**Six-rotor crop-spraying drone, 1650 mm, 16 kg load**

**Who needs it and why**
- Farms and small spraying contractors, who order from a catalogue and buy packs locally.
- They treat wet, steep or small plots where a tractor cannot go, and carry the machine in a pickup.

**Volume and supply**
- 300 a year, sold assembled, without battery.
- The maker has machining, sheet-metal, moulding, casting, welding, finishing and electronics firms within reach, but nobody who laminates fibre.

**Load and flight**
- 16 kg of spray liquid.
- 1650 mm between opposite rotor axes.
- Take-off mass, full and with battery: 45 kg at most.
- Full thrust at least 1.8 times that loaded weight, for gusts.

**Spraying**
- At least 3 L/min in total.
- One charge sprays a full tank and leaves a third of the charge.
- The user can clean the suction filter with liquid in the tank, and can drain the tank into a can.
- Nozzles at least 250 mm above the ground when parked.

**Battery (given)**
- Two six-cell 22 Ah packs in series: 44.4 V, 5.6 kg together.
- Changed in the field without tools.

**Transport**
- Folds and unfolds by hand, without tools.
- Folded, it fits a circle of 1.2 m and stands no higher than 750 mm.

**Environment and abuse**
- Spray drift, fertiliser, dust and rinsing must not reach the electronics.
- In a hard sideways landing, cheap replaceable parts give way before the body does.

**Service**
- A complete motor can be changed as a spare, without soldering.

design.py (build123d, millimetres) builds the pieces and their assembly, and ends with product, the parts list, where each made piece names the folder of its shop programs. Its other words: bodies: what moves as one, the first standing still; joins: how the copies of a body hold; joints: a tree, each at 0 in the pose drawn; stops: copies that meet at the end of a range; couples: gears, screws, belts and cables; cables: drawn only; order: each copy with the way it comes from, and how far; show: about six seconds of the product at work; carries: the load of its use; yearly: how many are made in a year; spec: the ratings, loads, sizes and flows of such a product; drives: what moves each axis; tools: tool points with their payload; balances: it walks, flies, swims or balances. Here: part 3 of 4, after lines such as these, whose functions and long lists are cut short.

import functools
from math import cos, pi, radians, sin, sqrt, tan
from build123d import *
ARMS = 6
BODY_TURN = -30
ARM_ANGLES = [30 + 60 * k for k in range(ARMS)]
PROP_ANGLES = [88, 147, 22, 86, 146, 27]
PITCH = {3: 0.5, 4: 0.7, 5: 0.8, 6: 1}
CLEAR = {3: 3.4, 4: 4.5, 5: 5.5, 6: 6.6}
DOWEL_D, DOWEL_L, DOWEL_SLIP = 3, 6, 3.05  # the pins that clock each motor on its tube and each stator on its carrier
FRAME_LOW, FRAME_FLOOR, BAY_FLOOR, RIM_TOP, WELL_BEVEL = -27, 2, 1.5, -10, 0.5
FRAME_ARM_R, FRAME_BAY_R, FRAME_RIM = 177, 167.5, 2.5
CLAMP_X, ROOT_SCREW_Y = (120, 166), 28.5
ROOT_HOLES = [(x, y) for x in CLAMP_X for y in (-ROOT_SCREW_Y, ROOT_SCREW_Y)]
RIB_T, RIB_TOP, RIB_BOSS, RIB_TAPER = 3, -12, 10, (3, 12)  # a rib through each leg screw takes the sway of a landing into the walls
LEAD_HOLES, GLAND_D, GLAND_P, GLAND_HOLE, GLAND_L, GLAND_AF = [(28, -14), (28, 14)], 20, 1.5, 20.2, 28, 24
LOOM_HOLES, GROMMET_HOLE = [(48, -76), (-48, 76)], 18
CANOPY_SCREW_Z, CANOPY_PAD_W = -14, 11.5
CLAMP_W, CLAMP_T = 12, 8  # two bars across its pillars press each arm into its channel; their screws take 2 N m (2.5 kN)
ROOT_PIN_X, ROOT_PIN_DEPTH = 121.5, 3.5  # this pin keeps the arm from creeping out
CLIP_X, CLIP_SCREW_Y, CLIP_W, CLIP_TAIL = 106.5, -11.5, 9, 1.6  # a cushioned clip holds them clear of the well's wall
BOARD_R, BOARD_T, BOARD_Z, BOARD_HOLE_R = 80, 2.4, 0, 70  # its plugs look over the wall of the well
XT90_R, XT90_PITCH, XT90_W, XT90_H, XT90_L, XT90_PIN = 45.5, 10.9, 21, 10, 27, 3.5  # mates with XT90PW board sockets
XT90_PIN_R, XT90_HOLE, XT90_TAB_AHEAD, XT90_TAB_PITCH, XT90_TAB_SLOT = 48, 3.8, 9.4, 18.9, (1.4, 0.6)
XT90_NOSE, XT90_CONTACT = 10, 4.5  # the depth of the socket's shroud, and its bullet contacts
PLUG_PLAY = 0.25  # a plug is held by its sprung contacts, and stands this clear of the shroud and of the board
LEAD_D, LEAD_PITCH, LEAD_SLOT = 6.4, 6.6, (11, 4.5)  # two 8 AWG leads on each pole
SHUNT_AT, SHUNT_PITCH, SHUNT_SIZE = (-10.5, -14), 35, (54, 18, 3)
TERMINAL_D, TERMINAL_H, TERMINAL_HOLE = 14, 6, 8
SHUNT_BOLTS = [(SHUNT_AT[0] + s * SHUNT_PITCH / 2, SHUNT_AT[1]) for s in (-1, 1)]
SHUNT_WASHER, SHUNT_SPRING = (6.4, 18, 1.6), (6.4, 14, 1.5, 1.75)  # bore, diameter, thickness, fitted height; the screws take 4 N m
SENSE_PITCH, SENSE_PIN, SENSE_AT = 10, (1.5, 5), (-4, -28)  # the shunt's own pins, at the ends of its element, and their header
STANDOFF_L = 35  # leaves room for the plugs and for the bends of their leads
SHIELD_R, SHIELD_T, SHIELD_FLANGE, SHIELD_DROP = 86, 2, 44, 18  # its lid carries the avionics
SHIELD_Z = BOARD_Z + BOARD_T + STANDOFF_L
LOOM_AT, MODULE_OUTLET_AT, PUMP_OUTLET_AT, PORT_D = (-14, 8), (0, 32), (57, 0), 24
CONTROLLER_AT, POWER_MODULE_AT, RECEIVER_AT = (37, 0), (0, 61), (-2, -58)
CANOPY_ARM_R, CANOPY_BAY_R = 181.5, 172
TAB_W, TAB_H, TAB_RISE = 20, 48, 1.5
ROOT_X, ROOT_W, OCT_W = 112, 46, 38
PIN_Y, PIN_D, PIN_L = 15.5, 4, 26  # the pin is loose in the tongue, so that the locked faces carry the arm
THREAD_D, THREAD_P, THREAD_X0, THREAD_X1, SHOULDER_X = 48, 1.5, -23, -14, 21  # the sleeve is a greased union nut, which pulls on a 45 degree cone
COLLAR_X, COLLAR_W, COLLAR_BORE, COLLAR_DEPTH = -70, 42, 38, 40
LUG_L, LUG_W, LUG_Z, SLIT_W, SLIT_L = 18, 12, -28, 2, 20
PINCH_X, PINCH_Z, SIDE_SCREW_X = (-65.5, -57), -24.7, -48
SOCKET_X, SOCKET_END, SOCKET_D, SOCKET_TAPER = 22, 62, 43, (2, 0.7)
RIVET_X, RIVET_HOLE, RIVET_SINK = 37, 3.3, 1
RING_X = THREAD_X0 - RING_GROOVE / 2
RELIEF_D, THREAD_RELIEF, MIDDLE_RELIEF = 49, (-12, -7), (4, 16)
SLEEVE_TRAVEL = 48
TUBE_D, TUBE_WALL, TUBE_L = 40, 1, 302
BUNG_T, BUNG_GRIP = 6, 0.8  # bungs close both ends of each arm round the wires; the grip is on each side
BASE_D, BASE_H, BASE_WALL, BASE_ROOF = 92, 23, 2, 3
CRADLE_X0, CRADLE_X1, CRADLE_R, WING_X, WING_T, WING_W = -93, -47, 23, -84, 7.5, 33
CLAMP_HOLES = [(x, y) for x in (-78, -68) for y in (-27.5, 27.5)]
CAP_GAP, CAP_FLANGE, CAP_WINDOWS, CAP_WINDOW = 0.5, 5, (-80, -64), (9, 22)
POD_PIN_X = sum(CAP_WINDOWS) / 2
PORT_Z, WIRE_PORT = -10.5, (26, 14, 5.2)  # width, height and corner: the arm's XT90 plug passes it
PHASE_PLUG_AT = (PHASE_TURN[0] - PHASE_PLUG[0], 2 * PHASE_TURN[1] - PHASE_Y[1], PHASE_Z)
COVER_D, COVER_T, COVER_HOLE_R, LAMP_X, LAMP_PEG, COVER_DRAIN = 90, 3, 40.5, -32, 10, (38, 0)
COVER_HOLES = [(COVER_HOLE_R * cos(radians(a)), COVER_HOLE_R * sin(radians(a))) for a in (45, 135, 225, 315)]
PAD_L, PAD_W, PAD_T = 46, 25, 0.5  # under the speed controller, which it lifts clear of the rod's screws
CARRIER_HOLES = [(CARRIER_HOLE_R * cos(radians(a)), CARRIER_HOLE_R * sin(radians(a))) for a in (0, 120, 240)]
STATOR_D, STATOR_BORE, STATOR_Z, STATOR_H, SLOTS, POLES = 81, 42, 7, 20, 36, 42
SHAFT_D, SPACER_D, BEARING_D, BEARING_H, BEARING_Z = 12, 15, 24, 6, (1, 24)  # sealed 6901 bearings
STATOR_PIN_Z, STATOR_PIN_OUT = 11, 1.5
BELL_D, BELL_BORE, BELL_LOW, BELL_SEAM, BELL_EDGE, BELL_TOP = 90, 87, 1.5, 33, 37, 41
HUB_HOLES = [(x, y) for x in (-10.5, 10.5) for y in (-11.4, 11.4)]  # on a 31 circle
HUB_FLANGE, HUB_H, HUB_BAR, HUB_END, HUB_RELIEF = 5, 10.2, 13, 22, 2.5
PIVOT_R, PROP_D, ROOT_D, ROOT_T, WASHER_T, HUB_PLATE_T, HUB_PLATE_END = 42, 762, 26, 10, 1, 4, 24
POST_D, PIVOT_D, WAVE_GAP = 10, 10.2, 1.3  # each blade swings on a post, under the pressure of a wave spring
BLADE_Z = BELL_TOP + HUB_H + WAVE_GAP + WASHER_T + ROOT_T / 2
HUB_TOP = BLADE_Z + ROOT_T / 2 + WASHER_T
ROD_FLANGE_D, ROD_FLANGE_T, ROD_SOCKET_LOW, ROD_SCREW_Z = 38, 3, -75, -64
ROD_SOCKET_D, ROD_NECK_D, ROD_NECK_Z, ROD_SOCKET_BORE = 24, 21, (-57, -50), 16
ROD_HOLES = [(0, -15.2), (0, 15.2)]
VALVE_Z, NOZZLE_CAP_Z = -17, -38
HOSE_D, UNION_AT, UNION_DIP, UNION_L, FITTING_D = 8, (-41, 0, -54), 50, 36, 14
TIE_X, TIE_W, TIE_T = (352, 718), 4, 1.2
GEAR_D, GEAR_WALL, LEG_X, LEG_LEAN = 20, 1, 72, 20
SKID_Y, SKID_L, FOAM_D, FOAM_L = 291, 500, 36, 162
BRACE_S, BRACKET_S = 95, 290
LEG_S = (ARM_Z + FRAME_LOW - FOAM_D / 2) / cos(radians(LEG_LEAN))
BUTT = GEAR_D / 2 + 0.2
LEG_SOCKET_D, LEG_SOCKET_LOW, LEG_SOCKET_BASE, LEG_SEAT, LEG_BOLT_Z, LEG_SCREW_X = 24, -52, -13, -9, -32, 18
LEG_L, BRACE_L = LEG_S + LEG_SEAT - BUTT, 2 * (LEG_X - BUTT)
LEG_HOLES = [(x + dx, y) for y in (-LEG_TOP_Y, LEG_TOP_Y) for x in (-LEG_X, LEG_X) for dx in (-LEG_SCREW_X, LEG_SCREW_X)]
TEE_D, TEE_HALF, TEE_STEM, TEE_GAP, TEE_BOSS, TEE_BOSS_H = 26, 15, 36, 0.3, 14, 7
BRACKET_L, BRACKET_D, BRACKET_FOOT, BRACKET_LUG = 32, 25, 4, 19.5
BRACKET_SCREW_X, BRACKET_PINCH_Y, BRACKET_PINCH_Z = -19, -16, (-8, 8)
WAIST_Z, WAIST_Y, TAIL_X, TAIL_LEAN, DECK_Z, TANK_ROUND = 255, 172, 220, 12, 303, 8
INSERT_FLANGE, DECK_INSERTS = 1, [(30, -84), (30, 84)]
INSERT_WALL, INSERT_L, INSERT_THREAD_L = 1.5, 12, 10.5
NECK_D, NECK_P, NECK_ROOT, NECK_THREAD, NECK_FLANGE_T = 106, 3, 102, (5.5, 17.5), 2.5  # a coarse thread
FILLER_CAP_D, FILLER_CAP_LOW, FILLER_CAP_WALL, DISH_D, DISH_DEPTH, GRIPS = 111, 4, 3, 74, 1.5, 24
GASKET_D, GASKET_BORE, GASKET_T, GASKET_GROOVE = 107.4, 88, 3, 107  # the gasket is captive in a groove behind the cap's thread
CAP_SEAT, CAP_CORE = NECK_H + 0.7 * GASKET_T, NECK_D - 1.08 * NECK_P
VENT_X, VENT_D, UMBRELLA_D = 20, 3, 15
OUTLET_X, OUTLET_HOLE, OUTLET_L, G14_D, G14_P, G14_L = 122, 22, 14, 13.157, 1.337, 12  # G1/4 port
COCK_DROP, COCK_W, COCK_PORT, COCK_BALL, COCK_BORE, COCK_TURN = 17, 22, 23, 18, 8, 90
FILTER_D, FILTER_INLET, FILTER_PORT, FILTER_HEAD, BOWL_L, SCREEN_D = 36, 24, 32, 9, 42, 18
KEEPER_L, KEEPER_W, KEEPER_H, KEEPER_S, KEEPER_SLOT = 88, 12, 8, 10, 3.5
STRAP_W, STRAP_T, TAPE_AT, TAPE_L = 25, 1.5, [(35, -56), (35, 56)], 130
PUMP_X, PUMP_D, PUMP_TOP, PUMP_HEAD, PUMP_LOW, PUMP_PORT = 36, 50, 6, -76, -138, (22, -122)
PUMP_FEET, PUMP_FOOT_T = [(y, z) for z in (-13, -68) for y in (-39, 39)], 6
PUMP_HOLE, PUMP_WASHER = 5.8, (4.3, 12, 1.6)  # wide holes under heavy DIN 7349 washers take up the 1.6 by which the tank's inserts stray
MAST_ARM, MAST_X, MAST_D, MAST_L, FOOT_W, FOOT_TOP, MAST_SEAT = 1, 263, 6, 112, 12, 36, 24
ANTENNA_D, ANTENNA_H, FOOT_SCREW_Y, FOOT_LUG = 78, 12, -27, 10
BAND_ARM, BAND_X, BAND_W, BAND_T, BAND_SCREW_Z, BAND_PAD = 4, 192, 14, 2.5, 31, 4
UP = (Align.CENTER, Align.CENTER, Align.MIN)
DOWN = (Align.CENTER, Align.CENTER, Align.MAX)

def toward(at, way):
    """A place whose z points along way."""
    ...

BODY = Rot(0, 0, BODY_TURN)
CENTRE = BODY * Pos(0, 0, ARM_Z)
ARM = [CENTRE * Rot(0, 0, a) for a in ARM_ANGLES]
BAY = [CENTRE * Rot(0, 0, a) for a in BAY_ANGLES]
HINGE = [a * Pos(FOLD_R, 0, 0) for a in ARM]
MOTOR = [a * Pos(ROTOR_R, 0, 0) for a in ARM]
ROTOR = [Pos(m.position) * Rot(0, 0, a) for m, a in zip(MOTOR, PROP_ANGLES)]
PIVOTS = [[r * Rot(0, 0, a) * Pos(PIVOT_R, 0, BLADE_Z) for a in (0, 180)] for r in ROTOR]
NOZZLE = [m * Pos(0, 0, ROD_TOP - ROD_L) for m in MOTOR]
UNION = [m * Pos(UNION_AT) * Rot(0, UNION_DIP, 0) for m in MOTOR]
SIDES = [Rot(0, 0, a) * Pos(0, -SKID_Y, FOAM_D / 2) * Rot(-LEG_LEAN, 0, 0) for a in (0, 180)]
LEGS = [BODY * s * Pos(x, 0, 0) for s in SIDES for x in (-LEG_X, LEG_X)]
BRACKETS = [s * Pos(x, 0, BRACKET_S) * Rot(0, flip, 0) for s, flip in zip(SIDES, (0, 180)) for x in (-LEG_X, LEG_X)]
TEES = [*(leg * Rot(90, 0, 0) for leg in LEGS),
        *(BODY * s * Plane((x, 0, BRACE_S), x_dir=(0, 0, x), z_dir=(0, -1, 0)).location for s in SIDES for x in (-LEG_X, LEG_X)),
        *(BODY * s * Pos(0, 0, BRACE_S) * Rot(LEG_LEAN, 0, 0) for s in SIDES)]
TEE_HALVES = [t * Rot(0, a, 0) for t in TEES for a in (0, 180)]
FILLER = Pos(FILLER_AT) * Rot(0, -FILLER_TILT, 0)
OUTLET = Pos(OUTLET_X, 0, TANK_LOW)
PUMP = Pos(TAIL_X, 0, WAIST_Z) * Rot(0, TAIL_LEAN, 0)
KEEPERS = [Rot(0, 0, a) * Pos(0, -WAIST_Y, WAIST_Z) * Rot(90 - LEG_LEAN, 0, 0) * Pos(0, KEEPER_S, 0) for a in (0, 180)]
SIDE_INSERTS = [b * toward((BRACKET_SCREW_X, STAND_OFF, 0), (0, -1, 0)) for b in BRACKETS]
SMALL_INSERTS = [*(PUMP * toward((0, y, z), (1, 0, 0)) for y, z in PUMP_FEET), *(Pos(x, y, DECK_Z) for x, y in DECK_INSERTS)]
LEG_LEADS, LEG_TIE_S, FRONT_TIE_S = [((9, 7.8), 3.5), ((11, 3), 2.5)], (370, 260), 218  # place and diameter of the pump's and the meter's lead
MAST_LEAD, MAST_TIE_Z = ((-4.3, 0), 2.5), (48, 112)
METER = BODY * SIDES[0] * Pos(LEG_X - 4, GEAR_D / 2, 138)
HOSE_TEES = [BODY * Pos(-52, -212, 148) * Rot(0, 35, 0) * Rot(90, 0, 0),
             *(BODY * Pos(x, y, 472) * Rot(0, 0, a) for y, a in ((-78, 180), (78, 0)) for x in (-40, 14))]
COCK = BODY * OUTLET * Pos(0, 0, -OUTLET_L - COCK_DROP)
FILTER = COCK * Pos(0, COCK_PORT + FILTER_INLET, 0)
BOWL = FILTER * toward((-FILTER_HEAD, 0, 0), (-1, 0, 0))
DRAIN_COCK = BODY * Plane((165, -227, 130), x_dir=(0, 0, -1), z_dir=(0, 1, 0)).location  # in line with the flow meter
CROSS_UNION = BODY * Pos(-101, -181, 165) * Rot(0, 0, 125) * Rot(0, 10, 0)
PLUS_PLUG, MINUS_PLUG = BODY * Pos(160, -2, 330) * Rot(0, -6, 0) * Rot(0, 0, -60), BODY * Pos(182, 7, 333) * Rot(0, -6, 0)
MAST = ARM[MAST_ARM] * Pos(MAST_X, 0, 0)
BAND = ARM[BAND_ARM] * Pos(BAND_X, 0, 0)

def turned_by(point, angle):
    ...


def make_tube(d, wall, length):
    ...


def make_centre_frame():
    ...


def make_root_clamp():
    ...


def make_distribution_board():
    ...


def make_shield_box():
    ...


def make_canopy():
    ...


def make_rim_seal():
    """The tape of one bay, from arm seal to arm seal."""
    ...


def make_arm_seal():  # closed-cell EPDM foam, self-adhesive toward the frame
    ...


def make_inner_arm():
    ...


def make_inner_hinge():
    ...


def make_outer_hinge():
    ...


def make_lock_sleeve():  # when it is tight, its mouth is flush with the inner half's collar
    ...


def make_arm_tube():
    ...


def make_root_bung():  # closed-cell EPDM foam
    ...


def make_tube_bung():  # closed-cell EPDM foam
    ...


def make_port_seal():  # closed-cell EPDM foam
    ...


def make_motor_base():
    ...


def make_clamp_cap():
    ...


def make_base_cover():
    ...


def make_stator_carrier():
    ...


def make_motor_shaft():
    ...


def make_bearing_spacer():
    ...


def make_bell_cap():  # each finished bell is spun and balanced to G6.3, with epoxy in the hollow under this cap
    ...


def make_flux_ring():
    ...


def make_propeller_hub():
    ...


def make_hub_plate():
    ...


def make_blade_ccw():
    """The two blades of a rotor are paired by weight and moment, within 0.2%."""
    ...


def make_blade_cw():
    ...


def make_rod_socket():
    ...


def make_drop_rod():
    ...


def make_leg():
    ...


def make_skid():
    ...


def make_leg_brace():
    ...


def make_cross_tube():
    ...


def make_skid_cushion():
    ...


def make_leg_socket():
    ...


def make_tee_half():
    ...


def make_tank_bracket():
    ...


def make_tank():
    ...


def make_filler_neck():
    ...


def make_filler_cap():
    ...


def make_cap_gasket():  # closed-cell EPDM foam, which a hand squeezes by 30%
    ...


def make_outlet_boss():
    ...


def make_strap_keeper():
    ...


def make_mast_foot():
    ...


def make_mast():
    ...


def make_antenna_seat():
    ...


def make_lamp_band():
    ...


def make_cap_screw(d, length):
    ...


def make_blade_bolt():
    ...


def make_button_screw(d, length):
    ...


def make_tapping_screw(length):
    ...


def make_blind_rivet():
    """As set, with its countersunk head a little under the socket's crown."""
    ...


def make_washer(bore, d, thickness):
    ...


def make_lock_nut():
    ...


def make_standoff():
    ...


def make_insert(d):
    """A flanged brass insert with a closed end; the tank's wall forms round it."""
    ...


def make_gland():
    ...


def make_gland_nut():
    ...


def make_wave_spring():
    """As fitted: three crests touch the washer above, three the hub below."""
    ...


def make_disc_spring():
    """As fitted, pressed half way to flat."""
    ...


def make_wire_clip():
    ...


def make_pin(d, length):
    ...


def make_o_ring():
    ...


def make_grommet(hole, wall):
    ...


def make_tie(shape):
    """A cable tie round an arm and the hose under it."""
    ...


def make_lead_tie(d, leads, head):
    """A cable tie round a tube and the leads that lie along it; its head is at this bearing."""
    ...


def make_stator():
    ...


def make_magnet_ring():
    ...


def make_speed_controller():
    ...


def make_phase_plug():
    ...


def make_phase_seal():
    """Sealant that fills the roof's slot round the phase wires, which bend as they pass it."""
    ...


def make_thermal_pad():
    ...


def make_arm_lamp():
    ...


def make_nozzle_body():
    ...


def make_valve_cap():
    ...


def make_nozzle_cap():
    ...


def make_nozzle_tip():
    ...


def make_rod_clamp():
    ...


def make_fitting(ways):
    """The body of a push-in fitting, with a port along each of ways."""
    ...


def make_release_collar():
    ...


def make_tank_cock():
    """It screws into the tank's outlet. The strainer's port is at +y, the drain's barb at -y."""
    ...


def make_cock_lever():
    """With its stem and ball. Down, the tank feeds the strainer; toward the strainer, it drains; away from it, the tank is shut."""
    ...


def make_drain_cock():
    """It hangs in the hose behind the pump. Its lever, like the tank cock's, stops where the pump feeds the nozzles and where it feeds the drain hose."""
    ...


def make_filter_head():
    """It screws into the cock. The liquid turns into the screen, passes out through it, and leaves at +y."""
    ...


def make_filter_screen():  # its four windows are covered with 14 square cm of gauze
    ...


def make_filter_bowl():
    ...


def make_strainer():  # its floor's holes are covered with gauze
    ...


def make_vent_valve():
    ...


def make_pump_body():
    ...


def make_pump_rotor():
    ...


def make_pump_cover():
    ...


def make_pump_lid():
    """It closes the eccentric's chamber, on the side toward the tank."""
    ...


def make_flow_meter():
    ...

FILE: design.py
def make_meter_tie():
    with BuildSketch() as inside:
        with Locations((4, -GEAR_D / 2)):
            Circle(GEAR_D / 2)
        Polygon((-17.1, 0), (-5, -14), (13, -14), (17.1, 0), (17.1, 22), (-17.1, 22), align=None)
    with BuildPart() as tie:
        with BuildSketch():
            offset(inside.sketch, amount=TIE_T)
            add(inside.sketch, mode=Mode.SUBTRACT)
        extrude(amount=TIE_W / 2, both=True)
    return tie.part


def make_battery_strap():
    """The buckle anchors it under one keeper. Its free tail is pulled tight round the other, doubles back and hooks onto the strap; it is peeled off to open."""
    def on_wall(s, side, off=KEEPER_SLOT - STRAP_T / 2):
        y, z = turned_by((off, s), LEG_LEAN)
        return Vector(side * (WAIST_Y + y), WAIST_Z + z)

    def lying_on(before, corner, after):
        a, b = ((q - p).normalized() for p, q in ((before, corner), (corner, after)))
        return corner + (a + b).rotate(Axis.Z, 90) * lift / (1 + a.dot(b))
    lift, over, turn = STRAP_T + 0.1, KEEPER_H + STRAP_T / 2, (KEEPER_H - KEEPER_SLOT + STRAP_T) / 2
    fold = KEEPER_S - KEEPER_W / 2 - turn
    band = [Vector(-WAIST_Y - STRAP_T, 238), on_wall(0, -1), on_wall(24, -1), Vector(-150, 366), Vector(-100, 356), Vector(0, 330), Vector(108, 348), on_wall(99, 1),
            on_wall(fold, 1)]
    tail = [on_wall(fold, 1, over), on_wall(24, 1, over), on_wall(60, 1, KEEPER_SLOT - STRAP_T / 2 + lift), *(lying_on(*band[i - 1:i + 2]) for i in (7, 6, 5)),
            lying_on(band[4], (band[4] + band[5]) / 2, band[5])]
    with BuildPart() as strap:
        with BuildSketch(Plane.YZ):
            with BuildLine():
                FilletPolyline(*band, *tail, radius=[10, 20, 30, 60, 200, 40, 10, turn - 0.1, turn - 0.1, 30, 30, 10 + lift, 40 + lift, 200 - lift])
                offset(amount=STRAP_T / 2, side=Side.BOTH)
            make_face()
        extrude(amount=STRAP_W / 2, both=True)
    return strap.part


def make_strap_buckle():
    with BuildPart() as buckle:
        with BuildSketch(Plane.XZ):
            RectangleRounded(STRAP_W + 11, 22, 4)
            RectangleRounded(STRAP_W + 2, 12, 1, mode=Mode.SUBTRACT)
        extrude(amount=4)
    return buckle.part


def make_hook_tape():
    with BuildPart() as tape:
        Box(TAPE_L, STRAP_W, STRAP_T, align=UP)
    return tape.part


# Bought electrics
def keyed_nose(width, height, play):
    """A plug's nose: two corners are cut, so that it goes in one way only."""
    with BuildSketch() as key:
        with Locations((0, height / 2)):
            Rectangle(width - 2 * (1 + play), height - 2 * (1 + play))
        chamfer(key.vertices().group_by(Axis.X)[0], 2)
    return key.sketch


def contacts(count, pitch, d, depth, short):
    """A row of bullet contacts, or their sleeves, from the floor of a shroud to short of its mouth at x = 0."""
    with BuildPart() as row:
        with BuildSketch(Plane.YZ.offset(-depth)):
            with GridLocations(pitch, 0, count, 1):
                Circle(d / 2)
        extrude(amount=depth - short)
    return row.part


def make_xt90_socket():
    with BuildPart() as socket:
        Box(XT90_L, XT90_W, XT90_H, align=(Align.MIN, Align.CENTER, Align.MIN))
        with BuildSketch(Plane.YZ.offset(XT90_L)):
            add(keyed_nose(XT90_W, XT90_H, 0))
        extrude(amount=-XT90_NOSE, mode=Mode.SUBTRACT)
        with Locations((XT90_L, 0, XT90_H / 2)):
            add(contacts(2, XT90_PITCH, XT90_CONTACT, XT90_NOSE, 2))
        with Locations((XT90_PIN_R - XT90_R, 0, 0)):
            with GridLocations(0, XT90_PITCH, 1, 2):
                Cylinder(XT90_PIN / 2, BOARD_T + 1.5, align=DOWN)
            with Locations((XT90_TAB_AHEAD, 0, 0)), GridLocations(0, XT90_TAB_PITCH, 1, 2):  # the tabs that take the plugging force
                Box(0.9, 0.4, BOARD_T + 1, align=DOWN)
    return socket.part


def make_xt90_plug():
    with BuildPart() as plug:
        with BuildSketch(Plane.YZ.offset(XT90_L)):
            add(keyed_nose(XT90_W, XT90_H, PLUG_PLAY))
        extrude(amount=2 * PLUG_PLAY - XT90_NOSE)
        with Locations((XT90_L, 0, XT90_H / 2)):
            Box(10, XT90_W, XT90_H - 2 * PLUG_PLAY, align=(Align.MIN, Align.CENTER, Align.CENTER))
            add(contacts(2, XT90_PITCH, XT90_CONTACT, XT90_NOSE, 1), mode=Mode.SUBTRACT)
    return plug.part


def make_shunt_terminal():
    with BuildPart() as terminal:
        Cylinder(TERMINAL_D / 2, TERMINAL_H, align=UP)
        Cylinder(TERMINAL_HOLE / 2 - 0.1, BOARD_T + 0.5, align=DOWN)
        Cylinder(6 / 2, 4 * TERMINAL_H, mode=Mode.SUBTRACT)
    return terminal.part


def make_current_shunt():
    length, width, thickness = SHUNT_SIZE
    with BuildPart() as shunt:
        with BuildSketch():
            RectangleRounded(length, width, 2)
            with GridLocations(SHUNT_PITCH, 0, 2, 1):
                Circle(CLEAR[6] / 2, mode=Mode.SUBTRACT)
        extrude(amount=thickness)
        with Locations((0, 0, thickness)), GridLocations(SENSE_PITCH, 0, 2, 1):
            Cylinder(SENSE_PIN[0] / 2, SENSE_PIN[1], align=UP)
    return shunt.part


def make_battery_plug(length):
    with BuildPart() as plug:
        with BuildSketch():
            SlotOverall(13 + LEAD_PITCH, 13)
        extrude(amount=-16)
        Cylinder(6.3, length, align=DOWN)
    return plug.part


def make_module(length, width, height):
    """An avionics box with a row of sockets in each end."""
    with BuildPart() as module:
        with BuildSketch():
            RectangleRounded(length, width, 4)
        extrude(amount=height)
        chamfer(module.edges().group_by(Axis.Z)[-1], 1.2)
        with Locations((0, 0, height / 2)), GridLocations(length, 11, 2, int(width // 13)):
            Box(6, 9, 6, mode=Mode.SUBTRACT)
    return module.part


def make_antenna():
    with BuildPart() as antenna:
        with BuildSketch():
            Circle(ANTENNA_D / 2)
        extrude(amount=ANTENNA_H)
        chamfer(antenna.edges().group_by(Axis.Z)[0], 3.5)
        fillet(antenna.edges().group_by(Axis.Z)[-1], 7)
        with BuildSketch(Plane.XY.offset(3)) as nose:  # it points forward
            Polygon((-24, 24), (-58, 0), (-24, -24), align=None)
            fillet(nose.vertices().sort_by(Axis.X)[0], 8)
        extrude(amount=4.5)
    return antenna.part


# Where the copies stand
TWO_WAY, THREE_WAY = [(-1, 0, 0), (1, 0, 0)], [(-1, 0, 0), (1, 0, 0), (0, 1, 0)]
UNIONS = [*UNION, CROSS_UNION]
COLLARS = [f * toward(Vector(way) * UNION_L / 2, way) for fittings, ways in ((UNIONS, TWO_WAY), (HOSE_TEES, THREE_WAY)) for f in fittings for way in ways]
FLIP = Rot(180, 0, 0)
COVER_Z, BOARD_TOP, LID_TOP = -BASE_H - COVER_T, BOARD_Z + BOARD_T, SHIELD_Z + SHIELD_T
SHUNT_TOP = BOARD_TOP + TERMINAL_H + SHUNT_SIZE[2]
LID = CENTRE * Pos(0, 0, LID_TOP)
PUMP_SEATS = [BODY * i * Pos(0, 0, INSERT_FLANGE + PUMP_FOOT_T) for i in SMALL_INSERTS[:len(PUMP_FEET)]]
MAST_TOP = MAST * Pos(0, 0, MAST_SEAT + MAST_L)
STATUS_LAMP = BAND * Pos(0, 0, -ROOT_W / 2 - BAND_T) * FLIP * Rot(0, 0, 90)

if __name__ == "__main__":
    frame, root_clamp, board, shield, canopy = make_centre_frame(), make_root_clamp(), make_distribution_board(), make_shield_box(), make_canopy()
    inner_arm, inner_hinge, outer_hinge, sleeve, arm_tube = make_inner_arm(), make_inner_hinge(), make_outer_hinge(), make_lock_sleeve(), make_arm_tube()
    base, clamp_cap, cover, carrier, shaft, spacer = make_motor_base(), make_clamp_cap(), make_base_cover(), make_stator_carrier(), make_motor_shaft(), make_bearing_spacer()
    bell_cap, flux_ring, hub, hub_plate, blade_cw, blade_ccw = make_bell_cap(), make_flux_ring(), make_propeller_hub(), make_hub_plate(), make_blade_cw(), make_blade_ccw()
    stator, magnets, controller, pad, arm_lamp = make_stator(), make_magnet_ring(), make_speed_controller(), make_thermal_pad(), make_arm_lamp()
    outer_ring, inner_ring = make_tube(BEARING_D, 4, BEARING_H), make_tube(15.8, 1.9, BEARING_H)
    shaft_washer, blade_washer, wave_washer = make_tube(15, 4.85, 1.2), make_tube(22, (22 - PIVOT_D) / 2, WASHER_T), make_wave_spring()
    rod_socket, rod, rod_clamp, nozzle, valve_cap, nozzle_cap, tip = make_rod_socket(), make_drop_rod(), make_rod_clamp(), make_nozzle_body(), make_valve_cap(), make_nozzle_cap(), make_nozzle_tip()
    leg, skid, brace, cushion, leg_socket, tee_half, bracket = make_leg(), make_skid(), make_leg_brace(), make_skid_cushion(), make_leg_socket(), make_tee_half(), make_tank_bracket()
    union, hose_tee, collar, keeper, tape = make_fitting(TWO_WAY), make_fitting(THREE_WAY), make_release_collar(), make_strap_keeper(), make_hook_tape()
    pin, o_ring, standoff, socket, plug = make_pin(PIN_D, PIN_L), make_o_ring(), make_standoff(), make_xt90_socket(), make_xt90_plug()
    gland, gland_nut, terminal, dowel, blade_bolt = make_gland(), make_gland_nut(), make_shunt_terminal(), make_pin(DOWEL_D, DOWEL_L), make_blade_bolt()
    grommet, phase_plug, phase_seal, wire_clip = make_grommet(GROMMET_HOLE, FRAME_FLOOR), make_phase_plug(), make_phase_seal(), make_wire_clip()
    rim_seal, arm_seal, root_bung, bung, port_seal = make_rim_seal(), make_arm_seal(), make_root_bung(), make_tube_bung(), make_port_seal()
    disc_spring, shunt_washer, pump_washer = make_disc_spring(), make_washer(*SHUNT_WASHER), make_washer(*PUMP_WASHER)
    leg_tie, mast_tie = make_lead_tie(GEAR_D, LEG_LEADS, 30), make_lead_tie(MAST_D, [MAST_LEAD], 120)
    inner_tie, outer_tie, side_insert, small_insert, nut = make_tie("inner"), make_tie("outer"), make_insert(5), make_insert(4), make_lock_nut()
    cap = {size: make_cap_screw(*size) for size in ((3, 10), (3, 12), (4, 10), (4, 12), (4, 16), (4, 30), (4, 40), (5, 25), (6, 16))}
    button = {size: make_button_screw(*size) for size in ((3, 6), (3, 8), (5, 10), (5, 12))}
    tee_screw, rivet = make_tapping_screw(16), make_blind_rivet()
    along_x = Rot(0, 90, 0)
    assembly = Compound(children=[
        CENTRE * frame,  # Centre frame-1
        CENTRE * Pos(0, 0, BOARD_Z) * board,  # Distribution board-1
        *[a * Pos(XT90_R, 0, BOARD_TOP) * socket for a in ARM],  # Arm socket
        *[a * Pos(XT90_R, 0, BOARD_TOP) * plug for a in ARM],  # Arm plug
        *[CENTRE * Pos(x, y, BOARD_TOP) * terminal for x, y in SHUNT_BOLTS],  # Shunt terminal
        CENTRE * Pos(*SHUNT_AT, BOARD_TOP + TERMINAL_H) * make_current_shunt(),  # Current shunt-1
        *[CENTRE * Pos(x, y, SHUNT_TOP) * shunt_washer for x, y in SHUNT_BOLTS],  # Shunt washer
        *[CENTRE * Pos(x, y, SHUNT_TOP + SHUNT_WASHER[2]) * disc_spring for x, y in SHUNT_BOLTS],  # Conical washer
        *[CENTRE * Pos(x, y, SHUNT_TOP + SHUNT_WASHER[2] + SHUNT_SPRING[3]) * cap[6, 16] for x, y in SHUNT_BOLTS],  # Shunt screw
        *[b * Pos(BOARD_HOLE_R, 0, BOARD_TOP) * standoff for b in BAY],  # Standoff
        CENTRE * Pos(0, 0, SHIELD_Z) * shield,  # Shield box-1
        CENTRE * Pos(*LOOM_AT, SHIELD_Z) * make_grommet(PORT_D, SHIELD_T),  # Shield grommet-1
        *[b * Pos(BOARD_HOLE_R, 0, LID_TOP) * button[3, 8] for b in BAY],  # Shield screw
        *[CENTRE * Pos(at) * grommet for at in (*((x, y, FRAME_LOW) for x, y in LOOM_HOLES), (*MODULE_OUTLET_AT, SHIELD_Z))],  # Grommet
        *[CENTRE * Pos(x, y, FRAME_LOW) * FLIP * gland for x, y in LEAD_HOLES],  # Lead gland
        *[CENTRE * Pos(x, y, FRAME_LOW + FRAME_FLOOR) * gland_nut for x, y in LEAD_HOLES],  # Gland nut
        LID * Pos(CONTROLLER_AT) * Rot(0, 0, 90) * make_module(72, 48, 18),  # Flight controller-1
        LID * Pos(POWER_MODULE_AT) * make_module(53, 34, 14),  # Power module-1
        LID * Pos(RECEIVER_AT) * make_module(50, 28, 13),  # Receiver-1
        CENTRE * canopy,  # Canopy-1
        *[b * rim_seal for b in BAY],  # Rim seal
        *[a * Plane.YZ.offset(FRAME_ARM_R).location * arm_seal for a in ARM],  # Arm seal
        *[b * toward((CANOPY_BAY_R + TAB_RISE - 0.45, 0, CANOPY_SCREW_Z), (1, 0, 0)) * button[3, 8] for b in BAY],  # Canopy screw
        *[a * inner_arm for a in ARM],  # Inner arm
        *[a * Pos(x, 0, (ROOT_W + CLAMP_T) / 2) * root_clamp for a in ARM for x in CLAMP_X],  # Root clamp
        *[a * Pos(x, y, ROOT_W / 2 + CLAMP_T) * cap[4, 40] for a in ARM for x, y in ROOT_HOLES],  # Root screw
        *[a * Pos(ROOT_PIN_X, 0, -ROOT_W / 2 - ROOT_PIN_DEPTH) * dowel for a in ARM],  # Root pin
        *[a * Pos(ROOT_X + BUNG_T, 0, 0) * Rot(0, -90, 0) * root_bung for a in ARM],  # Root bung
        *[a * Pos(CLIP_X, 0, 0) * wire_clip for a in ARM],  # Wire clip
        *[a * Pos(CLIP_X, CLIP_SCREW_Y, CLIP_TAIL) * button[3, 8] for a in ARM],  # Clip screw
        *[h * inner_hinge for h in HINGE],  # Inner hinge
        *[h * toward((x, -LUG_W / 2, PINCH_Z), (0, -1, 0)) * cap[3, 12] for h in HINGE for x in PINCH_X],  # Pinch screw
        *[h * toward((SIDE_SCREW_X, s * COLLAR_W / 2, 0), (0, s, 0)) * button[3, 6] for h in HINGE for s in (-1, 1)],  # Collar screw
        *[h * Pos(0, PIN_Y, -PIN_L / 2) * pin for h in HINGE],  # Hinge pin
        *[h * outer_hinge for h in HINGE],  # Outer hinge
        *[h * Pos(RING_X, 0, 0) * along_x * o_ring for h in HINGE],  # Sleeve ring
        *[h * sleeve for h in HINGE],  # Lock sleeve
        *[h * Pos(SOCKET_X, 0, 0) * along_x * arm_tube for h in HINGE],  # Arm tube
        *[h * Pos(RIVET_X, 0, SOCKET_D / 2) * rivet for h in HINGE],  # Tube rivet
        *[h * Pos(SOCKET_X + TUBE_L - BUNG_T, 0, 0) * along_x * bung for h in HINGE],  # Tube bung
        *[m * base for m in MOTOR],  # Motor base
        *[m * toward((POD_PIN_X, 0, s * (CRADLE_R - 0.1)), (0, 0, -s)) * dowel for m in MOTOR for s in (-1, 1)],  # Pod pin
        *[m * Pos(CRADLE_X1 - 1, 0, PORT_Z) * along_x * port_seal for m in MOTOR],  # Port seal
        *[m * phase_seal for m in MOTOR],  # Phase seal
        *[m * clamp_cap for m in MOTOR],  # Clamp cap
        *[m * Pos(x, y, CAP_GAP + CAP_FLANGE) * cap[4, 12] for m in MOTOR for x, y in CLAMP_HOLES],  # Clamp screw
        *[m * carrier for m in MOTOR],  # Stator carrier
        *[m * Pos(x, y, -BASE_ROOF) * FLIP * cap[4, 10] for m in MOTOR for x, y in CARRIER_HOLES],  # Carrier screw
        *[m * toward((-STATOR_BORE / 2 - STATOR_PIN_OUT, 0, STATOR_PIN_Z), (1, 0, 0)) * dowel for m in MOTOR],  # Stator pin
        *[m * stator for m in MOTOR],  # Stator
        *[m * Pos(0, 0, z) * outer_ring for m in MOTOR for z in BEARING_Z],  # Bearing outer ring
        *[m * Pos(0, 0, z) * inner_ring for m in MOTOR for z in BEARING_Z],  # Bearing inner ring
        *[m * Pos(0, 0, BEARING_Z[0] + BEARING_H) * spacer for m in MOTOR],  # Bearing spacer
        *[r * shaft for r in ROTOR],  # Motor shaft
        *[r * Pos(0, 0, BEARING_Z[0]) * FLIP * shaft_washer for r in ROTOR],  # Shaft washer
        *[r * Pos(0, 0, BEARING_Z[0] - 1.2) * FLIP * button[5, 10] for r in ROTOR],  # Shaft screw
        *[r * bell_cap for r in ROTOR],  # Bell cap
        *[r * flux_ring for r in ROTOR],  # Flux ring
        *[r * magnets for r in ROTOR],  # Magnet ring
        *[m * Pos(0, 0, COVER_Z) * cover for m in MOTOR],  # Base cover
        *[m * Pos(3, 0, -BASE_H) * pad for m in MOTOR],  # Thermal pad
        *[m * Pos(0, 0, PAD_T - BASE_H) * controller for m in MOTOR],  # Speed controller
        *[m * Pos(PHASE_PLUG_AT) * phase_plug for m in MOTOR],  # Phase plug
        *[m * Pos(LAMP_X, 0, COVER_Z) * arm_lamp for m in MOTOR],  # Arm lamp
        *[m * Pos(x, y, COVER_Z) * FLIP * button[3, 8] for m in MOTOR for x, y in COVER_HOLES],  # Cover screw
        *[r * hub for r in ROTOR],  # Propeller hub
        *[r * Pos(x, y, BELL_TOP + HUB_FLANGE) * cap[3, 12] for r in ROTOR for x, y in HUB_HOLES],  # Hub screw
        *[r * Pos(0, 0, HUB_TOP) * hub_plate for r in ROTOR],  # Hub plate
        *[p * Pos(0, 0, BELL_TOP + HUB_H - BLADE_Z) * wave_washer for pair in PIVOTS for p in pair],  # Wave washer
        *[p * Pos(0, 0, z) * blade_washer for pair in PIVOTS for p in pair for z in (-ROOT_T / 2 - WASHER_T, ROOT_T / 2)],  # Blade washer
        *[p * Pos(0, 0, HUB_TOP + HUB_PLATE_T - BLADE_Z) * blade_bolt for pair in PIVOTS for p in pair],  # Blade bolt
        *[p * blade_cw for pair in PIVOTS[0::2] for p in pair],  # Blade CW
        *[p * blade_ccw for pair in PIVOTS[1::2] for p in pair],  # Blade CCW
        *[m * rod_socket for m in MOTOR],  # Rod socket
        *[m * Pos(x, y, COVER_Z - ROD_FLANGE_T) * FLIP * button[3, 6] for m in MOTOR for x, y in ROD_HOLES],  # Socket screw
        *[m * rod for m in MOTOR],  # Drop rod
        *[m * toward((0, -ROD_SOCKET_D / 2, ROD_SCREW_Z), (0, -1, 0)) * button[3, 6] for m in MOTOR],  # Rod screw
        *[n * Pos(0, 0, 1) * Rot(0, 0, 90) * rod_clamp for n in NOZZLE],  # Rod clamp
        *[n * nozzle for n in NOZZLE],  # Nozzle body
        *[n * toward((12, 0, VALVE_Z), (1, 0, 0)) * valve_cap for n in NOZZLE],  # Valve cap
        *[n * Pos(0, 0, NOZZLE_CAP_Z) * nozzle_cap for n in NOZZLE],  # Nozzle cap
        *[n * Pos(0, 0, NOZZLE_CAP_Z) * tip for n in NOZZLE],  # Nozzle tip
        *[a * Pos(TIE_X[0], 0, 0) * inner_tie for a in ARM],  # Inner tie
        *[a * Pos(TIE_X[1], 0, 0) * outer_tie for a in ARM],  # Outer tie
        *[u * union for u in UNIONS],  # Hose union
        *[t * hose_tee for t in HOSE_TEES],  # Hose tee
        *[c * collar for c in COLLARS],  # Release collar
        *[place * Pos(0, 0, LEG_S) * leg_socket for place in LEGS],  # Leg socket
        *[CENTRE * Pos(x, y, RIB_TOP) * cap[5, 25] for x, y in LEG_HOLES],  # Leg socket screw
        *[place * Pos(0, 0, BUTT) * leg for place in LEGS],  # Leg
        *[place * toward((LEG_SOCKET_D / 2, 0, LEG_S + LEG_BOLT_Z), (1, 0, 0)) * cap[4, 30] for place in LEGS],  # Leg bolt
        *[place * toward((-LEG_SOCKET_D / 2, 0, LEG_S + LEG_BOLT_Z), (-1, 0, 0)) * nut for place in LEGS],  # Leg nut
        *[BODY * s * Pos(-SKID_L / 2, 0, 0) * along_x * skid for s in SIDES],  # Skid
        *[BODY * s * Pos(-BRACE_L / 2, 0, BRACE_S) * along_x * brace for s in SIDES],  # Leg brace
        TEES[8] * Pos(0, BUTT, 0) * Rot(-90, 0, 0) * make_cross_tube(),  # Cross tube-1
        *[BODY * s * toward((x * (SKID_L / 2 + 2), 0, 0), (-x, 0, 0)) * cushion for s in SIDES for x in (-1, 1)],  # Skid cushion
        *[t * tee_half for t in TEE_HALVES],  # Tee half
        *[t * Pos(TEE_BOSS, TEE_BOSS, TEE_BOSS_H) * tee_screw for t in TEE_HALVES],  # Tee screw
        *[BODY * b * bracket for b in BRACKETS],  # Tank bracket
        *[BODY * b * toward((LUG_W / 2, BRACKET_PINCH_Y, z), (1, 0, 0)) * cap[3, 12] for b in BRACKETS for z in BRACKET_PINCH_Z],  # Bracket screw
        *[BODY * i * Pos(0, 0, INSERT_FLANGE + BRACKET_FOOT) * button[5, 12] for i in SIDE_INSERTS],  # Tank screw
        BODY * make_tank(),  # Tank-1
        *[BODY * i * side_insert for i in SIDE_INSERTS],  # Side insert
        *[BODY * i * small_insert for i in SMALL_INSERTS],  # Small insert
        BODY * FILLER * make_filler_neck(),  # Filler neck-1
        BODY * FILLER * make_strainer(),  # Strainer-1
        BODY * FILLER * make_filler_cap(),  # Filler cap-1
        BODY * FILLER * Pos(0, 0, CAP_SEAT - GASKET_T) * make_cap_gasket(),  # Cap gasket-1
        BODY * FILLER * Pos(VENT_X, 0, 0) * make_vent_valve(),  # Vent valve-1
        BODY * OUTLET * make_outlet_boss(),  # Outlet boss-1

        COCK * make_tank_cock(),  # Tank cock-1
        COCK * make_cock_lever(),  # Cock lever-1
        FILTER * make_filter_head(),  # Filter head-1
        BOWL * make_filter_screen(),  # Filter screen-1
        BOWL * make_filter_bowl(),  # Filter bowl-1
        DRAIN_COCK * make_drain_cock(),  # Drain cock-1
        DRAIN_COCK * make_cock_lever(),  # Drain lever-1
        *[BODY * k * keeper for k in KEEPERS],  # Strap keeper
        BODY * make_battery_strap(),  # Battery strap-1
        BODY * Pos(0, 0.5 - WAIST_Y, 226.3) * make_strap_buckle(),  # Strap buckle-1
        *[BODY * Pos(x, y, DECK_Z) * tape for x, y in TAPE_AT],  # Hook tape
        BODY * PUMP * make_pump_body(),  # Pump body-1
        BODY * PUMP * Pos(PUMP_X, 0, 0) * make_pump_rotor(),  # Pump rotor-1
        BODY * PUMP * make_pump_cover(),  # Pump cover-1
        BODY * PUMP * make_pump_lid(),  # Pump lid-1
        *[foot * pump_washer for foot in PUMP_SEATS],  # Pump washer
        *[foot * Pos(0, 0, PUMP_WASHER[2]) * cap[4, 16] for foot in PUMP_SEATS],  # Pump screw
        METER * make_flow_meter(),  # Flow meter-1
        METER * Pos(0, 0, 2) * make_meter_tie(),  # Meter tie-1
        *[LEGS[1] * Pos(0, 0, s) * leg_tie for s in LEG_TIE_S],  # Leg tie
        LEGS[0] * Pos(0, 0, FRONT_TIE_S) * make_lead_tie(GEAR_D, [], 120),  # Front tie-1
        *[MAST * Pos(0, 0, z) * mast_tie for z in MAST_TIE_Z],  # Mast tie
        PLUS_PLUG * make_battery_plug(46),  # Plus plug-1
        MINUS_PLUG * make_battery_plug(34),  # Minus plug-1
        MAST * make_mast_foot(),  # Mast foot-1
        MAST * Pos(0, FOOT_SCREW_Y, FOOT_LUG / 2) * cap[3, 10],  # Foot screw-1
        MAST * Pos(0, 0, MAST_SEAT) * make_mast(),  # Mast-1
        MAST_TOP * make_antenna_seat(),  # Antenna seat-1
        Pos(MAST_TOP.position) * BODY * Pos(0, 0, 3) * make_antenna(),  # Antenna-1
        BAND * make_lamp_band(),  # Lamp band-1
        BAND * toward((0, LUG_W / 2, BAND_SCREW_Z), (0, 1, 0)) * cap[3, 12],  # Band screw-1
        BAND * toward((0, ROOT_W / 2 + BAND_T + BAND_PAD, 0), (0, 1, 0)) * button[3, 6],  # Band side screw-1
        STATUS_LAMP * make_module(26, 18, 16),  # Status lamp-1
    ])


# The product
def of(name, k, each=1):
    """The copies of a piece that belong to arm (or leg, or tee) k."""
    return [f"{name}-{k * each + i + 1}" for i in range(each)]


def one(name, k):
    return f"{name}-{k + 1}"


def every(name, count):
    return of(name, 0, count)


def blade(k, i):
    return one("Blade CCW" if k % 2 else "Blade CW", k // 2 * 2 + i)


def spot(place, point=(0, 0, 0)):
    return [round(v, 4) for v in (place * Pos(point)).position]


def heading(place, way=(0, 0, 1)):
    return [round(v, 6) for v in ((place * Pos(way)).position - place.position).normalized()]


def made(name, material, finish, **more):
    return name, {"folder": name.lower().replace(" ", "_"), "material": material, "finish": finish, **more}


def bought(name, what, finish=None, material=None, grams=None, **more):
    return name, {"bought": what, **{k: v for k, v in (("finish", finish), ("material", material), ("grams", grams)) if v}, **more}


def thread(male, d, pitch, start, end):
    return {"male": male, "d": d, "pitch": pitch, "from": list(start), "to": list(end)}


ALU, NYLON, STAINLESS = "aluminium 6061-T6", "PA6-GF30", "stainless steel 304"
BLACK, CARBON, MATT, WHITE = "#151517 anodised aluminium", "#222327 anodised aluminium", "#1b1b1d plastic", "#eceeea plastic"
BLUE, YELLOW = "#2b6fe6 plastic", "#e4e64a plastic"
MOTOR_KIT = "frameless outrunner motor 8120, 36 slots 42 poles, 100 rpm/V, 44.4 V 2700 W"
PUMP_UNIT = "diaphragm pump, 5 L/min, with brushless motor and driver, 44.4 V 60 W"
NOZZLE_UNIT = "anti-drip nozzle body with push-in port for 8 mm hose, 100-mesh tip strainer, quick cap and fan tip 110-015"
DRAIN_UNIT = "three-way L-port ball valve in acetal, with push-in ports for 8 mm hose and PTFE seats that hold its lever"
FILTER_UNIT = "suction strainer, 80 mesh, with screw-off bowl, G1/4 inlet with sealing ring and push-in outlet for 8 mm hose"
COCK_UNIT = "three-way L-port ball valve G1/4 in polypropylene, with PTFE seats that hold its lever, sealing ring and drain barb"
FITTING = "push-in fitting for 8 mm hose"
PIECES = dict([
    made("Centre frame", ALU, BLACK), made("Root clamp", ALU, BLACK), made("Distribution board", "FR4", "black plastic"),
    made("Shield box", "aluminium 5052-H32", "aluminium"), made("Canopy", "ASA", "#f3f1f6 plastic"),
    made("Inner arm", "aluminium A356", "#26272b paint"), made("Arm tube", ALU, CARBON), made("Outer hinge", ALU, BLACK),
    made("Inner hinge", ALU, BLACK, threads=[thread(True, THREAD_D, THREAD_P, (THREAD_X1, 0, 0), (THREAD_X0, 0, 0))]),
    made("Lock sleeve", ALU, BLACK, threads=[thread(False, THREAD_D, THREAD_P, (THREAD_X0, 0, 0), (THREAD_RELIEF[0], 0, 0))]),
    made("Motor base", ALU, BLACK), made("Clamp cap", ALU, BLACK), made("Base cover", "aluminium 5052-H32", BLACK),
    made("Stator carrier", ALU, "aluminium"), made("Motor shaft", "stainless steel 303", "stainless steel"), made("Bearing spacer", ALU, "aluminium"),
    made("Bell cap", ALU, BLACK), made("Flux ring", "mild steel S235", "black paint"), made("Propeller hub", "aluminium 7075-T6", BLACK),
    made("Hub plate", ALU, BLACK),
    made("Blade CW", "PPS-GF40", "#3d424d plastic"), made("Blade CCW", "PPS-GF40", "#3d424d plastic"), made("Rod socket", ALU, BLACK), made("Drop rod", ALU, BLACK),
    made("Leg", ALU, BLACK), made("Skid", ALU, BLACK), made("Leg brace", ALU, BLACK), made("Cross tube", ALU, BLACK),
    made("Skid cushion", "foam", "#303136 rubber"),
    made("Leg socket", ALU, BLACK), made("Tee half", NYLON, MATT), made("Tank bracket", "aluminium 6063-T6", BLACK),
    made("Tank", "HDPE", WHITE), made("Strap keeper", "HDPE", WHITE),
    made("Filler neck", "HDPE", WHITE, threads=[thread(True, NECK_D, NECK_P, (0, 0, NECK_THREAD[1]), (0, 0, NECK_THREAD[0]))]),
    made("Filler cap", "PP", YELLOW, threads=[thread(False, NECK_D, NECK_P, (0, 0, FILLER_CAP_LOW), (0, 0, NECK_THREAD[1]))]),
    made("Outlet boss", "HDPE", WHITE), made("Cap gasket", "foam", "black rubber"),
    made("Mast foot", ALU, BLACK), made("Mast", "aluminium 7075-T6", BLACK), made("Antenna seat", ALU, BLACK), made("Lamp band", ALU, BLACK),
    *(made(name, "foam", "black rubber") for name in ("Arm seal", "Root bung", "Tube bung", "Port seal")),
    bought("Rim seal", "self-adhesive closed-cell EPDM foam tape 6 x 4", "black rubber", "foam", 0.5),
    bought("Phase seal", "neutral-cure silicone sealant", "black rubber", "silicone", 0.3),
    bought("Wire clip", "P-clip 10 mm, aluminium band with EPDM cushion", "black rubber", "aluminium", 2),
    bought("Stator", MOTOR_KIT, "copper", "copper", 330), bought("Magnet ring", MOTOR_KIT, "nickel", "steel", 90),
    bought("Bearing outer ring", "BEARING 6901"), bought("Bearing inner ring", "BEARING 6901"),
    bought("Speed controller", "potted sensorless speed controller 80 A, 12 to 14 cells, with current limit, heat cut-back and 12 V lamp output",
           "dark green plastic", "FR4", 60),
    bought("Thermal pad", "thermal tape 0.5 mm, adhesive on both faces", "grey plastic", "acrylic", 1),
    bought("Arm lamp", "LED navigation lamp 12 V 1 W", "clear", "PC", 3), bought("Status lamp", "LED status lamp 5 V 0.5 W", MATT, "ABS", 12),
    bought("Flight controller", "crop sprayer flight controller with gyros and barometer, 5 V 3 W", "#303238 paint", "aluminium", 85),
    bought("Power module", "power module 11 to 60 V in, 5 V 3 A out, with voltage sensor", "#303238 paint", "aluminium", 40),
    bought("Receiver", "2.4 GHz receiver with telemetry, 5 V 1 W", MATT, "ABS", 18),
    bought("Antenna", "satellite antenna with compass, 5 V 0.5 W", "#2c2d33 plastic", "ABS", 45),
    bought("Arm socket", "XT90PW board socket, right angle, 90 A", "#f0b90f plastic", "PA6", 9),
    bought("Arm plug", "XT90 cable plug 90 A", "#f0b90f plastic", "PA6", 8),
    bought("Phase plug", "keyed three-pole plug, sealed to IP67, with snap-in contacts, 35 A, 70 A for 60 s", "#f0b90f plastic", "PA6", 5),
    bought("Plus plug", "anti-spark bullet plug 8 mm, 200 A, 400 A for 30 s", "#d8202a plastic", "PA6", 22),
    bought("Minus plug", "bullet plug 8 mm, 200 A, 400 A for 30 s", MATT, "PA6", 16),
    bought("Current shunt", "four-terminal busbar shunt 0.1 milliohm, 400 A, tinned, with sense pins, lead and PH plug", "copper", "copper", 25),
    bought("Shunt terminal", "solder-in brass screw terminal M6, 250 A, 400 A for 30 s", "brass", "brass", 7,
           threads=[thread(False, 6, PITCH[6], (0, 0, TERMINAL_H), (0, 0, -BOARD_T - 0.5))]),
    bought("Lead gland", "nylon cable gland M20 x 1.5, with a slit insert for two leads of 6.5 mm", MATT, "PA6", 9,
           threads=[thread(True, GLAND_D, GLAND_P, (0, 0, 0), (0, 0, -8))]),
    bought("Gland nut", "nylon lock nut M20 x 1.5", MATT, "PA6", 1.5, threads=[thread(False, GLAND_D, GLAND_P, (0, 0, 0), (0, 0, 5))]),
    bought("Pump body", PUMP_UNIT, MATT, "PA6-GF30", 280), bought("Pump rotor", PUMP_UNIT, "steel", "steel", 80),
    *(bought(name, PUMP_UNIT, "#f2c91c plastic", "PP", 12) for name in ("Pump cover", "Pump lid")),
    bought("Flow meter", "turbine flow meter 0.3 to 6 L/min, 5 V", "white plastic", "acetal", 30),
    bought("Nozzle body", NOZZLE_UNIT, MATT, "acetal", 22), bought("Valve cap", NOZZLE_UNIT, MATT, "acetal", 11),
    bought("Nozzle cap", NOZZLE_UNIT, BLUE, "acetal", 9), bought("Nozzle tip", NOZZLE_UNIT, "#14a05a plastic", "acetal", 1.5),
    bought("Rod clamp", "single-bolt hose clamp 18 mm", MATT, "PA6", 4),
    bought("Hose union", FITTING, MATT, "acetal", 6), bought("Hose tee", FITTING, MATT, "acetal", 9), bought("Release collar", FITTING, BLUE, "acetal", 0.5),
    bought("Tank cock", COCK_UNIT, MATT, "PP", 16, threads=[thread(True, G14_D, G14_P, (0, 0, COCK_DROP + G14_L), (0, 0, COCK_DROP)),
                                                            thread(False, G14_D, G14_P, (0, COCK_PORT, 0), (0, COCK_PORT - G14_L - 1, 0))]),
    bought("Cock lever", COCK_UNIT, BLUE, "PP", 4),
    bought("Drain cock", DRAIN_UNIT, MATT, "acetal", 17), bought("Drain lever", DRAIN_UNIT, BLUE, "acetal", 6),
    bought("Filter head", FILTER_UNIT, MATT, "PP", 18, threads=[thread(True, G14_D, G14_P, (0, -FILTER_INLET - G14_L, 0), (0, -FILTER_INLET, 0))]),
    bought("Filter screen", FILTER_UNIT, "#e4c84a plastic", "PP", 3),
    bought("Filter bowl", FILTER_UNIT, "clear", "PP", 8),
    bought("Strainer", "filler strainer basket 80 mm, 30 mesh", "stainless steel", STAINLESS, 25),
    bought("Vent valve", "umbrella valve 15 mm", "red rubber", "silicone", 0.3),
    bought("Battery strap", "hook-and-loop battery strap 25 x 800", "#18181c fabric", "fabric", 24, flexible=True),
    bought("Strap buckle", "strap loop 25 mm", MATT, "acetal", 3),
    bought("Hook tape", "weldable polyethylene hook strip 25 mm", "#18181c plastic", "HDPE", 2),
    *(bought(f"{where} tie", "cable tie 4 x 200", MATT, "PA6", 1, flexible=True) for where in ("Inner", "Outer", "Meter", "Leg", "Front", "Mast")),
    bought("Shield grommet", "membrane grommet 22 for a 24 hole", "black rubber", "rubber", 1.5),
    bought("Grommet", "membrane grommet 16 for an 18 hole", "black rubber", "rubber", 1), bought("Sleeve ring", "ORING 46x1.5", material="rubber NBR"),
    bought("Hinge pin", "coiled spring pin ISO 8750 4 x 26", "stainless steel", "stainless spring steel 301", 1.6),
    bought("Standoff", "hexagon standoff M3 x 35, male and female", "aluminium", "aluminium", 2,
           threads=[thread(True, 3, 0.5, (0, 0, 0), (0, 0, -8)), thread(False, 3, 0.5, (0, 0, STANDOFF_L), (0, 0, STANDOFF_L - 8))]),
    *(bought(name, f"knurled brass insert M{d} for rotomoulding, flanged, with a closed end", "brass", "brass", d - 1,
             threads=[thread(False, d, PITCH[d], (0, 0, INSERT_FLANGE), (0, 0, -INSERT_THREAD_L))]) for name, d in (("Side insert", 5), ("Small insert", 4))),
    bought("Canopy screw", "ISO7380 M3x8", "blackened steel", STAINLESS),
    bought("Tube rivet", "countersunk blind rivet ISO 15978 3.2 x 6", "aluminium", "aluminium", 0.2, set=True),
    bought("Blade bolt", "ISO4017 M6x16", "blackened steel", STAINLESS),
    bought("Wave washer", "single-turn wave spring 14 x 20 x 0.25, 2 high when free, 40 N at 1.3", "stainless steel", "stainless spring steel 301", 0.4),
    bought("Pod pin", "ISO2338 3x6", "blackened steel", STAINLESS), *(bought(name, "ISO2338 3x6", "stainless steel", STAINLESS) for name in ("Stator pin", "Root pin")),
    bought("Blade washer", "nylon washer 10.2 x 22 x 1", "#303030 plastic", "PA6", 0.35),  # 170 N mm of drag, against 100 from the blade's weight
    bought("Shaft washer", "large washer DIN 9021 M5", "stainless steel", STAINLESS, 1.5),
    bought("Shunt washer", "large washer DIN 9021 M6", "stainless steel", STAINLESS, 2.8),
    bought("Pump washer", "heavy washer DIN 7349 M4", "blackened steel", STAINLESS, 1.2),
    bought("Conical washer", "conical spring washer DIN 6796 M6, 2 high when free, 4 kN at 1.75", "stainless steel", "stainless spring steel 301", 1.4),
    *(bought(name, size, "stainless steel", STAINLESS) for size, names in {
        "ISO4762 M3x10": ["Foot screw"], "ISO4762 M3x12": ["Pinch screw", "Hub screw", "Bracket screw", "Band screw"], "ISO4762 M4x10": ["Carrier screw"],
        "ISO4762 M4x12": ["Clamp screw"], "ISO4762 M4x40": ["Root screw"], "ISO4762 M6x16": ["Shunt screw"],
        "ISO4762 M4x16": ["Pump screw"], "ISO4762 M4x30": ["Leg bolt"], "ISO4762 M5x25": ["Leg socket screw"], "ISO10511 M4": ["Leg nut"],
        "ISO7380 M3x6": ["Socket screw", "Rod screw", "Collar screw", "Band side screw"],
        "ISO7380 M3x8": ["Shield screw", "Cover screw", "Clip screw"],
        "ISO7380 M5x10": ["Shaft screw"], "ISO7380 M5x12": ["Tank screw"], "TAPPING 2.9x16": ["Tee screw"]}.items()
      for name in names),
])

EACH = range(ARMS)
OUTER_ARM = {"Outer hinge": 1, "Arm tube": 1, "Tube rivet": 1, "Outer tie": 1, "Motor base": 1, "Port seal": 1, "Clamp cap": 1, "Clamp screw": 4,
             "Stator carrier": 1, "Carrier screw": 3, "Stator": 1, "Bearing outer ring": 2, "Base cover": 1, "Thermal pad": 1, "Speed controller": 1,
             "Arm lamp": 1, "Cover screw": 4, "Rod socket": 1, "Socket screw": 2, "Drop rod": 1, "Rod screw": 1, "Rod clamp": 1, "Nozzle body": 1,
             "Valve cap": 1, "Nozzle cap": 1, "Nozzle tip": 1, "Hose union": 1, "Release collar": 2, "Tube bung": 1, "Pod pin": 2, "Stator pin": 1,
             "Phase plug": 1, "Phase seal": 1}
TURNING = {"Motor shaft": 1, "Bearing inner ring": 2, "Bearing spacer": 1, "Shaft washer": 1, "Shaft screw": 1, "Bell cap": 1, "Flux ring": 1, "Magnet ring": 1,
           "Propeller hub": 1, "Hub screw": 4, "Hub plate": 1, "Wave washer": 2, "Blade washer": 4, "Blade bolt": 2}
ARM_BODY, SLEEVE_BODY, ROTOR_BODY = ([one(name, k).replace("-", " ") for k in EACH] for name in ("arm", "sleeve", "rotor"))
FOLD, LOCK, SPIN = ([one(name, k).replace("-", " ") for k in EACH] for name in ("fold", "lock", "spin"))
BLADE_BODY, SWING = ([[f"{name} {k + 1}{side}" for side in "ab"] for k in EACH] for name in ("blade", "swing"))
BODIES = {"frame": ["Centre frame-1"], "pump rotor": ["Pump rotor-1"], "cock lever": ["Cock lever-1"], "drain lever": ["Drain lever-1"]}
for k in EACH:
    BODIES[ARM_BODY[k]] = [copy for name, count in OUTER_ARM.items() for copy in of(name, k, count)]
    BODIES[SLEEVE_BODY[k]] = of("Lock sleeve", k)
    BODIES[ROTOR_BODY[k]] = [copy for name, count in TURNING.items() for copy in of(name, k, count)]
    BODIES.update({BLADE_BODY[k][i]: [blade(k, i)] for i in (0, 1)})

TEE_TUBES = [*((one("Skid", i // 2), one("Leg", i)) for i in range(4)), *((one("Leg", i), one("Leg brace", i // 2)) for i in range(4)),
             *((one("Leg brace", i), "Cross tube-1") for i in range(2))]
# Screws into metal go in with medium threadlocker; it is listed where they turn with the rotors, and on the shunt.
JOINS = [
    *([one(a, k), one(b, k), how] for k in EACH for a, b, how in (
        ("Root bung", "Inner arm", "press"), ("Arm seal", "Inner arm", "press"), ("Phase seal", "Motor base", "glue"),
        ("Inner hinge", "Inner arm", "glue"), ("Hinge pin", "Inner hinge", "press"), ("Arm tube", "Outer hinge", "glue"),
        ("Tube rivet", "Arm tube", "stake"), ("Tube bung", "Arm tube", "press"), ("Stator pin", "Stator carrier", "press"),
        ("Clamp cap", "Arm tube", "clamp"), ("Motor base", "Arm tube", "clamp"), ("Port seal", "Motor base", "glue"), ("Stator", "Stator carrier", "glue"),
        ("Motor shaft", "Bell cap", "press"), ("Flux ring", "Bell cap", "glue"),
        ("Magnet ring", "Flux ring", "glue"), ("Thermal pad", "Base cover", "glue"), ("Speed controller", "Thermal pad", "glue"),
        ("Arm lamp", "Base cover", "glue"), ("Drop rod", "Rod socket", "glue"),
        ("Rod clamp", "Drop rod", "clamp"), ("Inner tie", "Inner arm", "tie"), ("Outer tie", "Arm tube", "tie"))),
    *([bar, one("Inner arm", k), "clamp"] for k in EACH for bar in of("Root clamp", k, 2)),
    *([one(name, k), "Centre frame-1", how] for k in EACH for name, how in (("Root pin", "press"), ("Rim seal", "glue"), ("Arm seal", "glue"))),
    *([one("Shunt screw", i), one("Shunt terminal", i), "glue"] for i in (0, 1)),  # threadlocker, which a key undoes
    *([screw, one(into, k), "glue"] for k in EACH for name, into in (("Shaft screw", "Motor shaft"), ("Hub screw", "Bell cap"), ("Blade bolt", "Propeller hub"))
      for screw in of(name, k, TURNING[name])),  # threadlocker, which a key undoes
    *([one("Nozzle body", k), one("Drop rod", k), "press"] for k in EACH),  # the rod's slit end is drawn onto it by the rod clamp
    *([one(plug, k), one(socket, k), "press"] for k in EACH
      for plug, socket in (("Arm plug", "Arm socket"), ("Phase plug", "Speed controller"))),  # held by its sprung contacts, and pulled by hand
    *([ring, one("Stator carrier", k), "press"] for k in EACH for ring in of("Bearing outer ring", k, 2)),
    *([pin, one(half, k), "press"] for k in EACH for pin, half in zip(of("Pod pin", k, 2), ("Motor base", "Clamp cap"))),
    *([part, "Distribution board-1", "solder"] for part in (*every("Arm socket", ARMS), *every("Shunt terminal", 2))),
    *([half, tube, "clamp"] for t, tubes in enumerate(TEE_TUBES) for half in of("Tee half", t, 2) for tube in tubes),
    *([one("Tank bracket", i), one("Leg", i), "clamp"] for i in range(4)),
    *([one("Skid cushion", i), one("Skid", i // 2), "press"] for i in range(4)),  # stretched on
    *([insert, "Tank-1", "press"] for insert in (*every("Side insert", 4), *every("Small insert", 6))),  # bolted into the mould, and the wall is moulded round them
    *([fitting, "Tank-1", "weld"] for fitting in ("Filler neck-1", "Outlet boss-1", *every("Strap keeper", 2), *every("Hook tape", 2))),  # spin and hot-plate welds
    *([module, "Shield box-1", "glue"] for module in ("Flight controller-1", "Power module-1", "Receiver-1")),  # damping foam tape, which peels off
    ["Antenna-1", "Antenna seat-1", "glue"], ["Status lamp-1", "Lamp band-1", "glue"],  # foam tape
    ["Shield grommet-1", "Shield box-1", "snap"], ["Grommet-1", "Centre frame-1", "snap"], ["Grommet-2", "Centre frame-1", "snap"],
    ["Grommet-3", "Shield box-1", "snap"], ["Cap gasket-1", "Filler cap-1", "snap"],
    ["Vent valve-1", "Filler cap-1", "snap"], ["Strainer-1", "Filler neck-1", "rests"], ["Strap buckle-1", "Battery strap-1", "sew"],
    ["Battery strap-1", "Strap keeper-2", "tie"],  # its tail is folded round the keeper and hooked onto itself
    ["Meter tie-1", "Leg-2", "tie"], ["Meter tie-1", "Flow meter-1", "tie"], ["Front tie-1", "Leg-1", "tie"],
    *([tie, post, "tie"] for name, post in (("Leg tie", "Leg-2"), ("Mast tie", "Mast-1")) for tie in every(name, 2)),
    ["Mast foot-1", one("Inner arm", MAST_ARM), "clamp"], ["Mast-1", "Mast foot-1", "glue"], ["Antenna seat-1", "Mast-1", "glue"],
    ["Lamp band-1", one("Inner arm", BAND_ARM), "clamp"],
]

# For folding, each hub is turned across its arm and both blades are laid back along it.
PARKED = [(ARM_ANGLES[k] + BODY_TURN + 90 - PROP_ANGLES[k] + 180) % 360 - 180 for k in EACH]
STOWED = {name: value for k in EACH for name, value in ((SPIN[k], PARKED[k]), (SWING[k][0], 90), (SWING[k][1], -90))}
UNLOCKED = 360 * SLEEVE_TRAVEL / THREAD_P  # the sleeve leaves the inner half's thread after six turns, and is then slid back
COCK_PAIR = ["Cock lever-1", "Tank cock-1"]
DRAIN_PAIR = ["Drain lever-1", "Drain cock-1"]
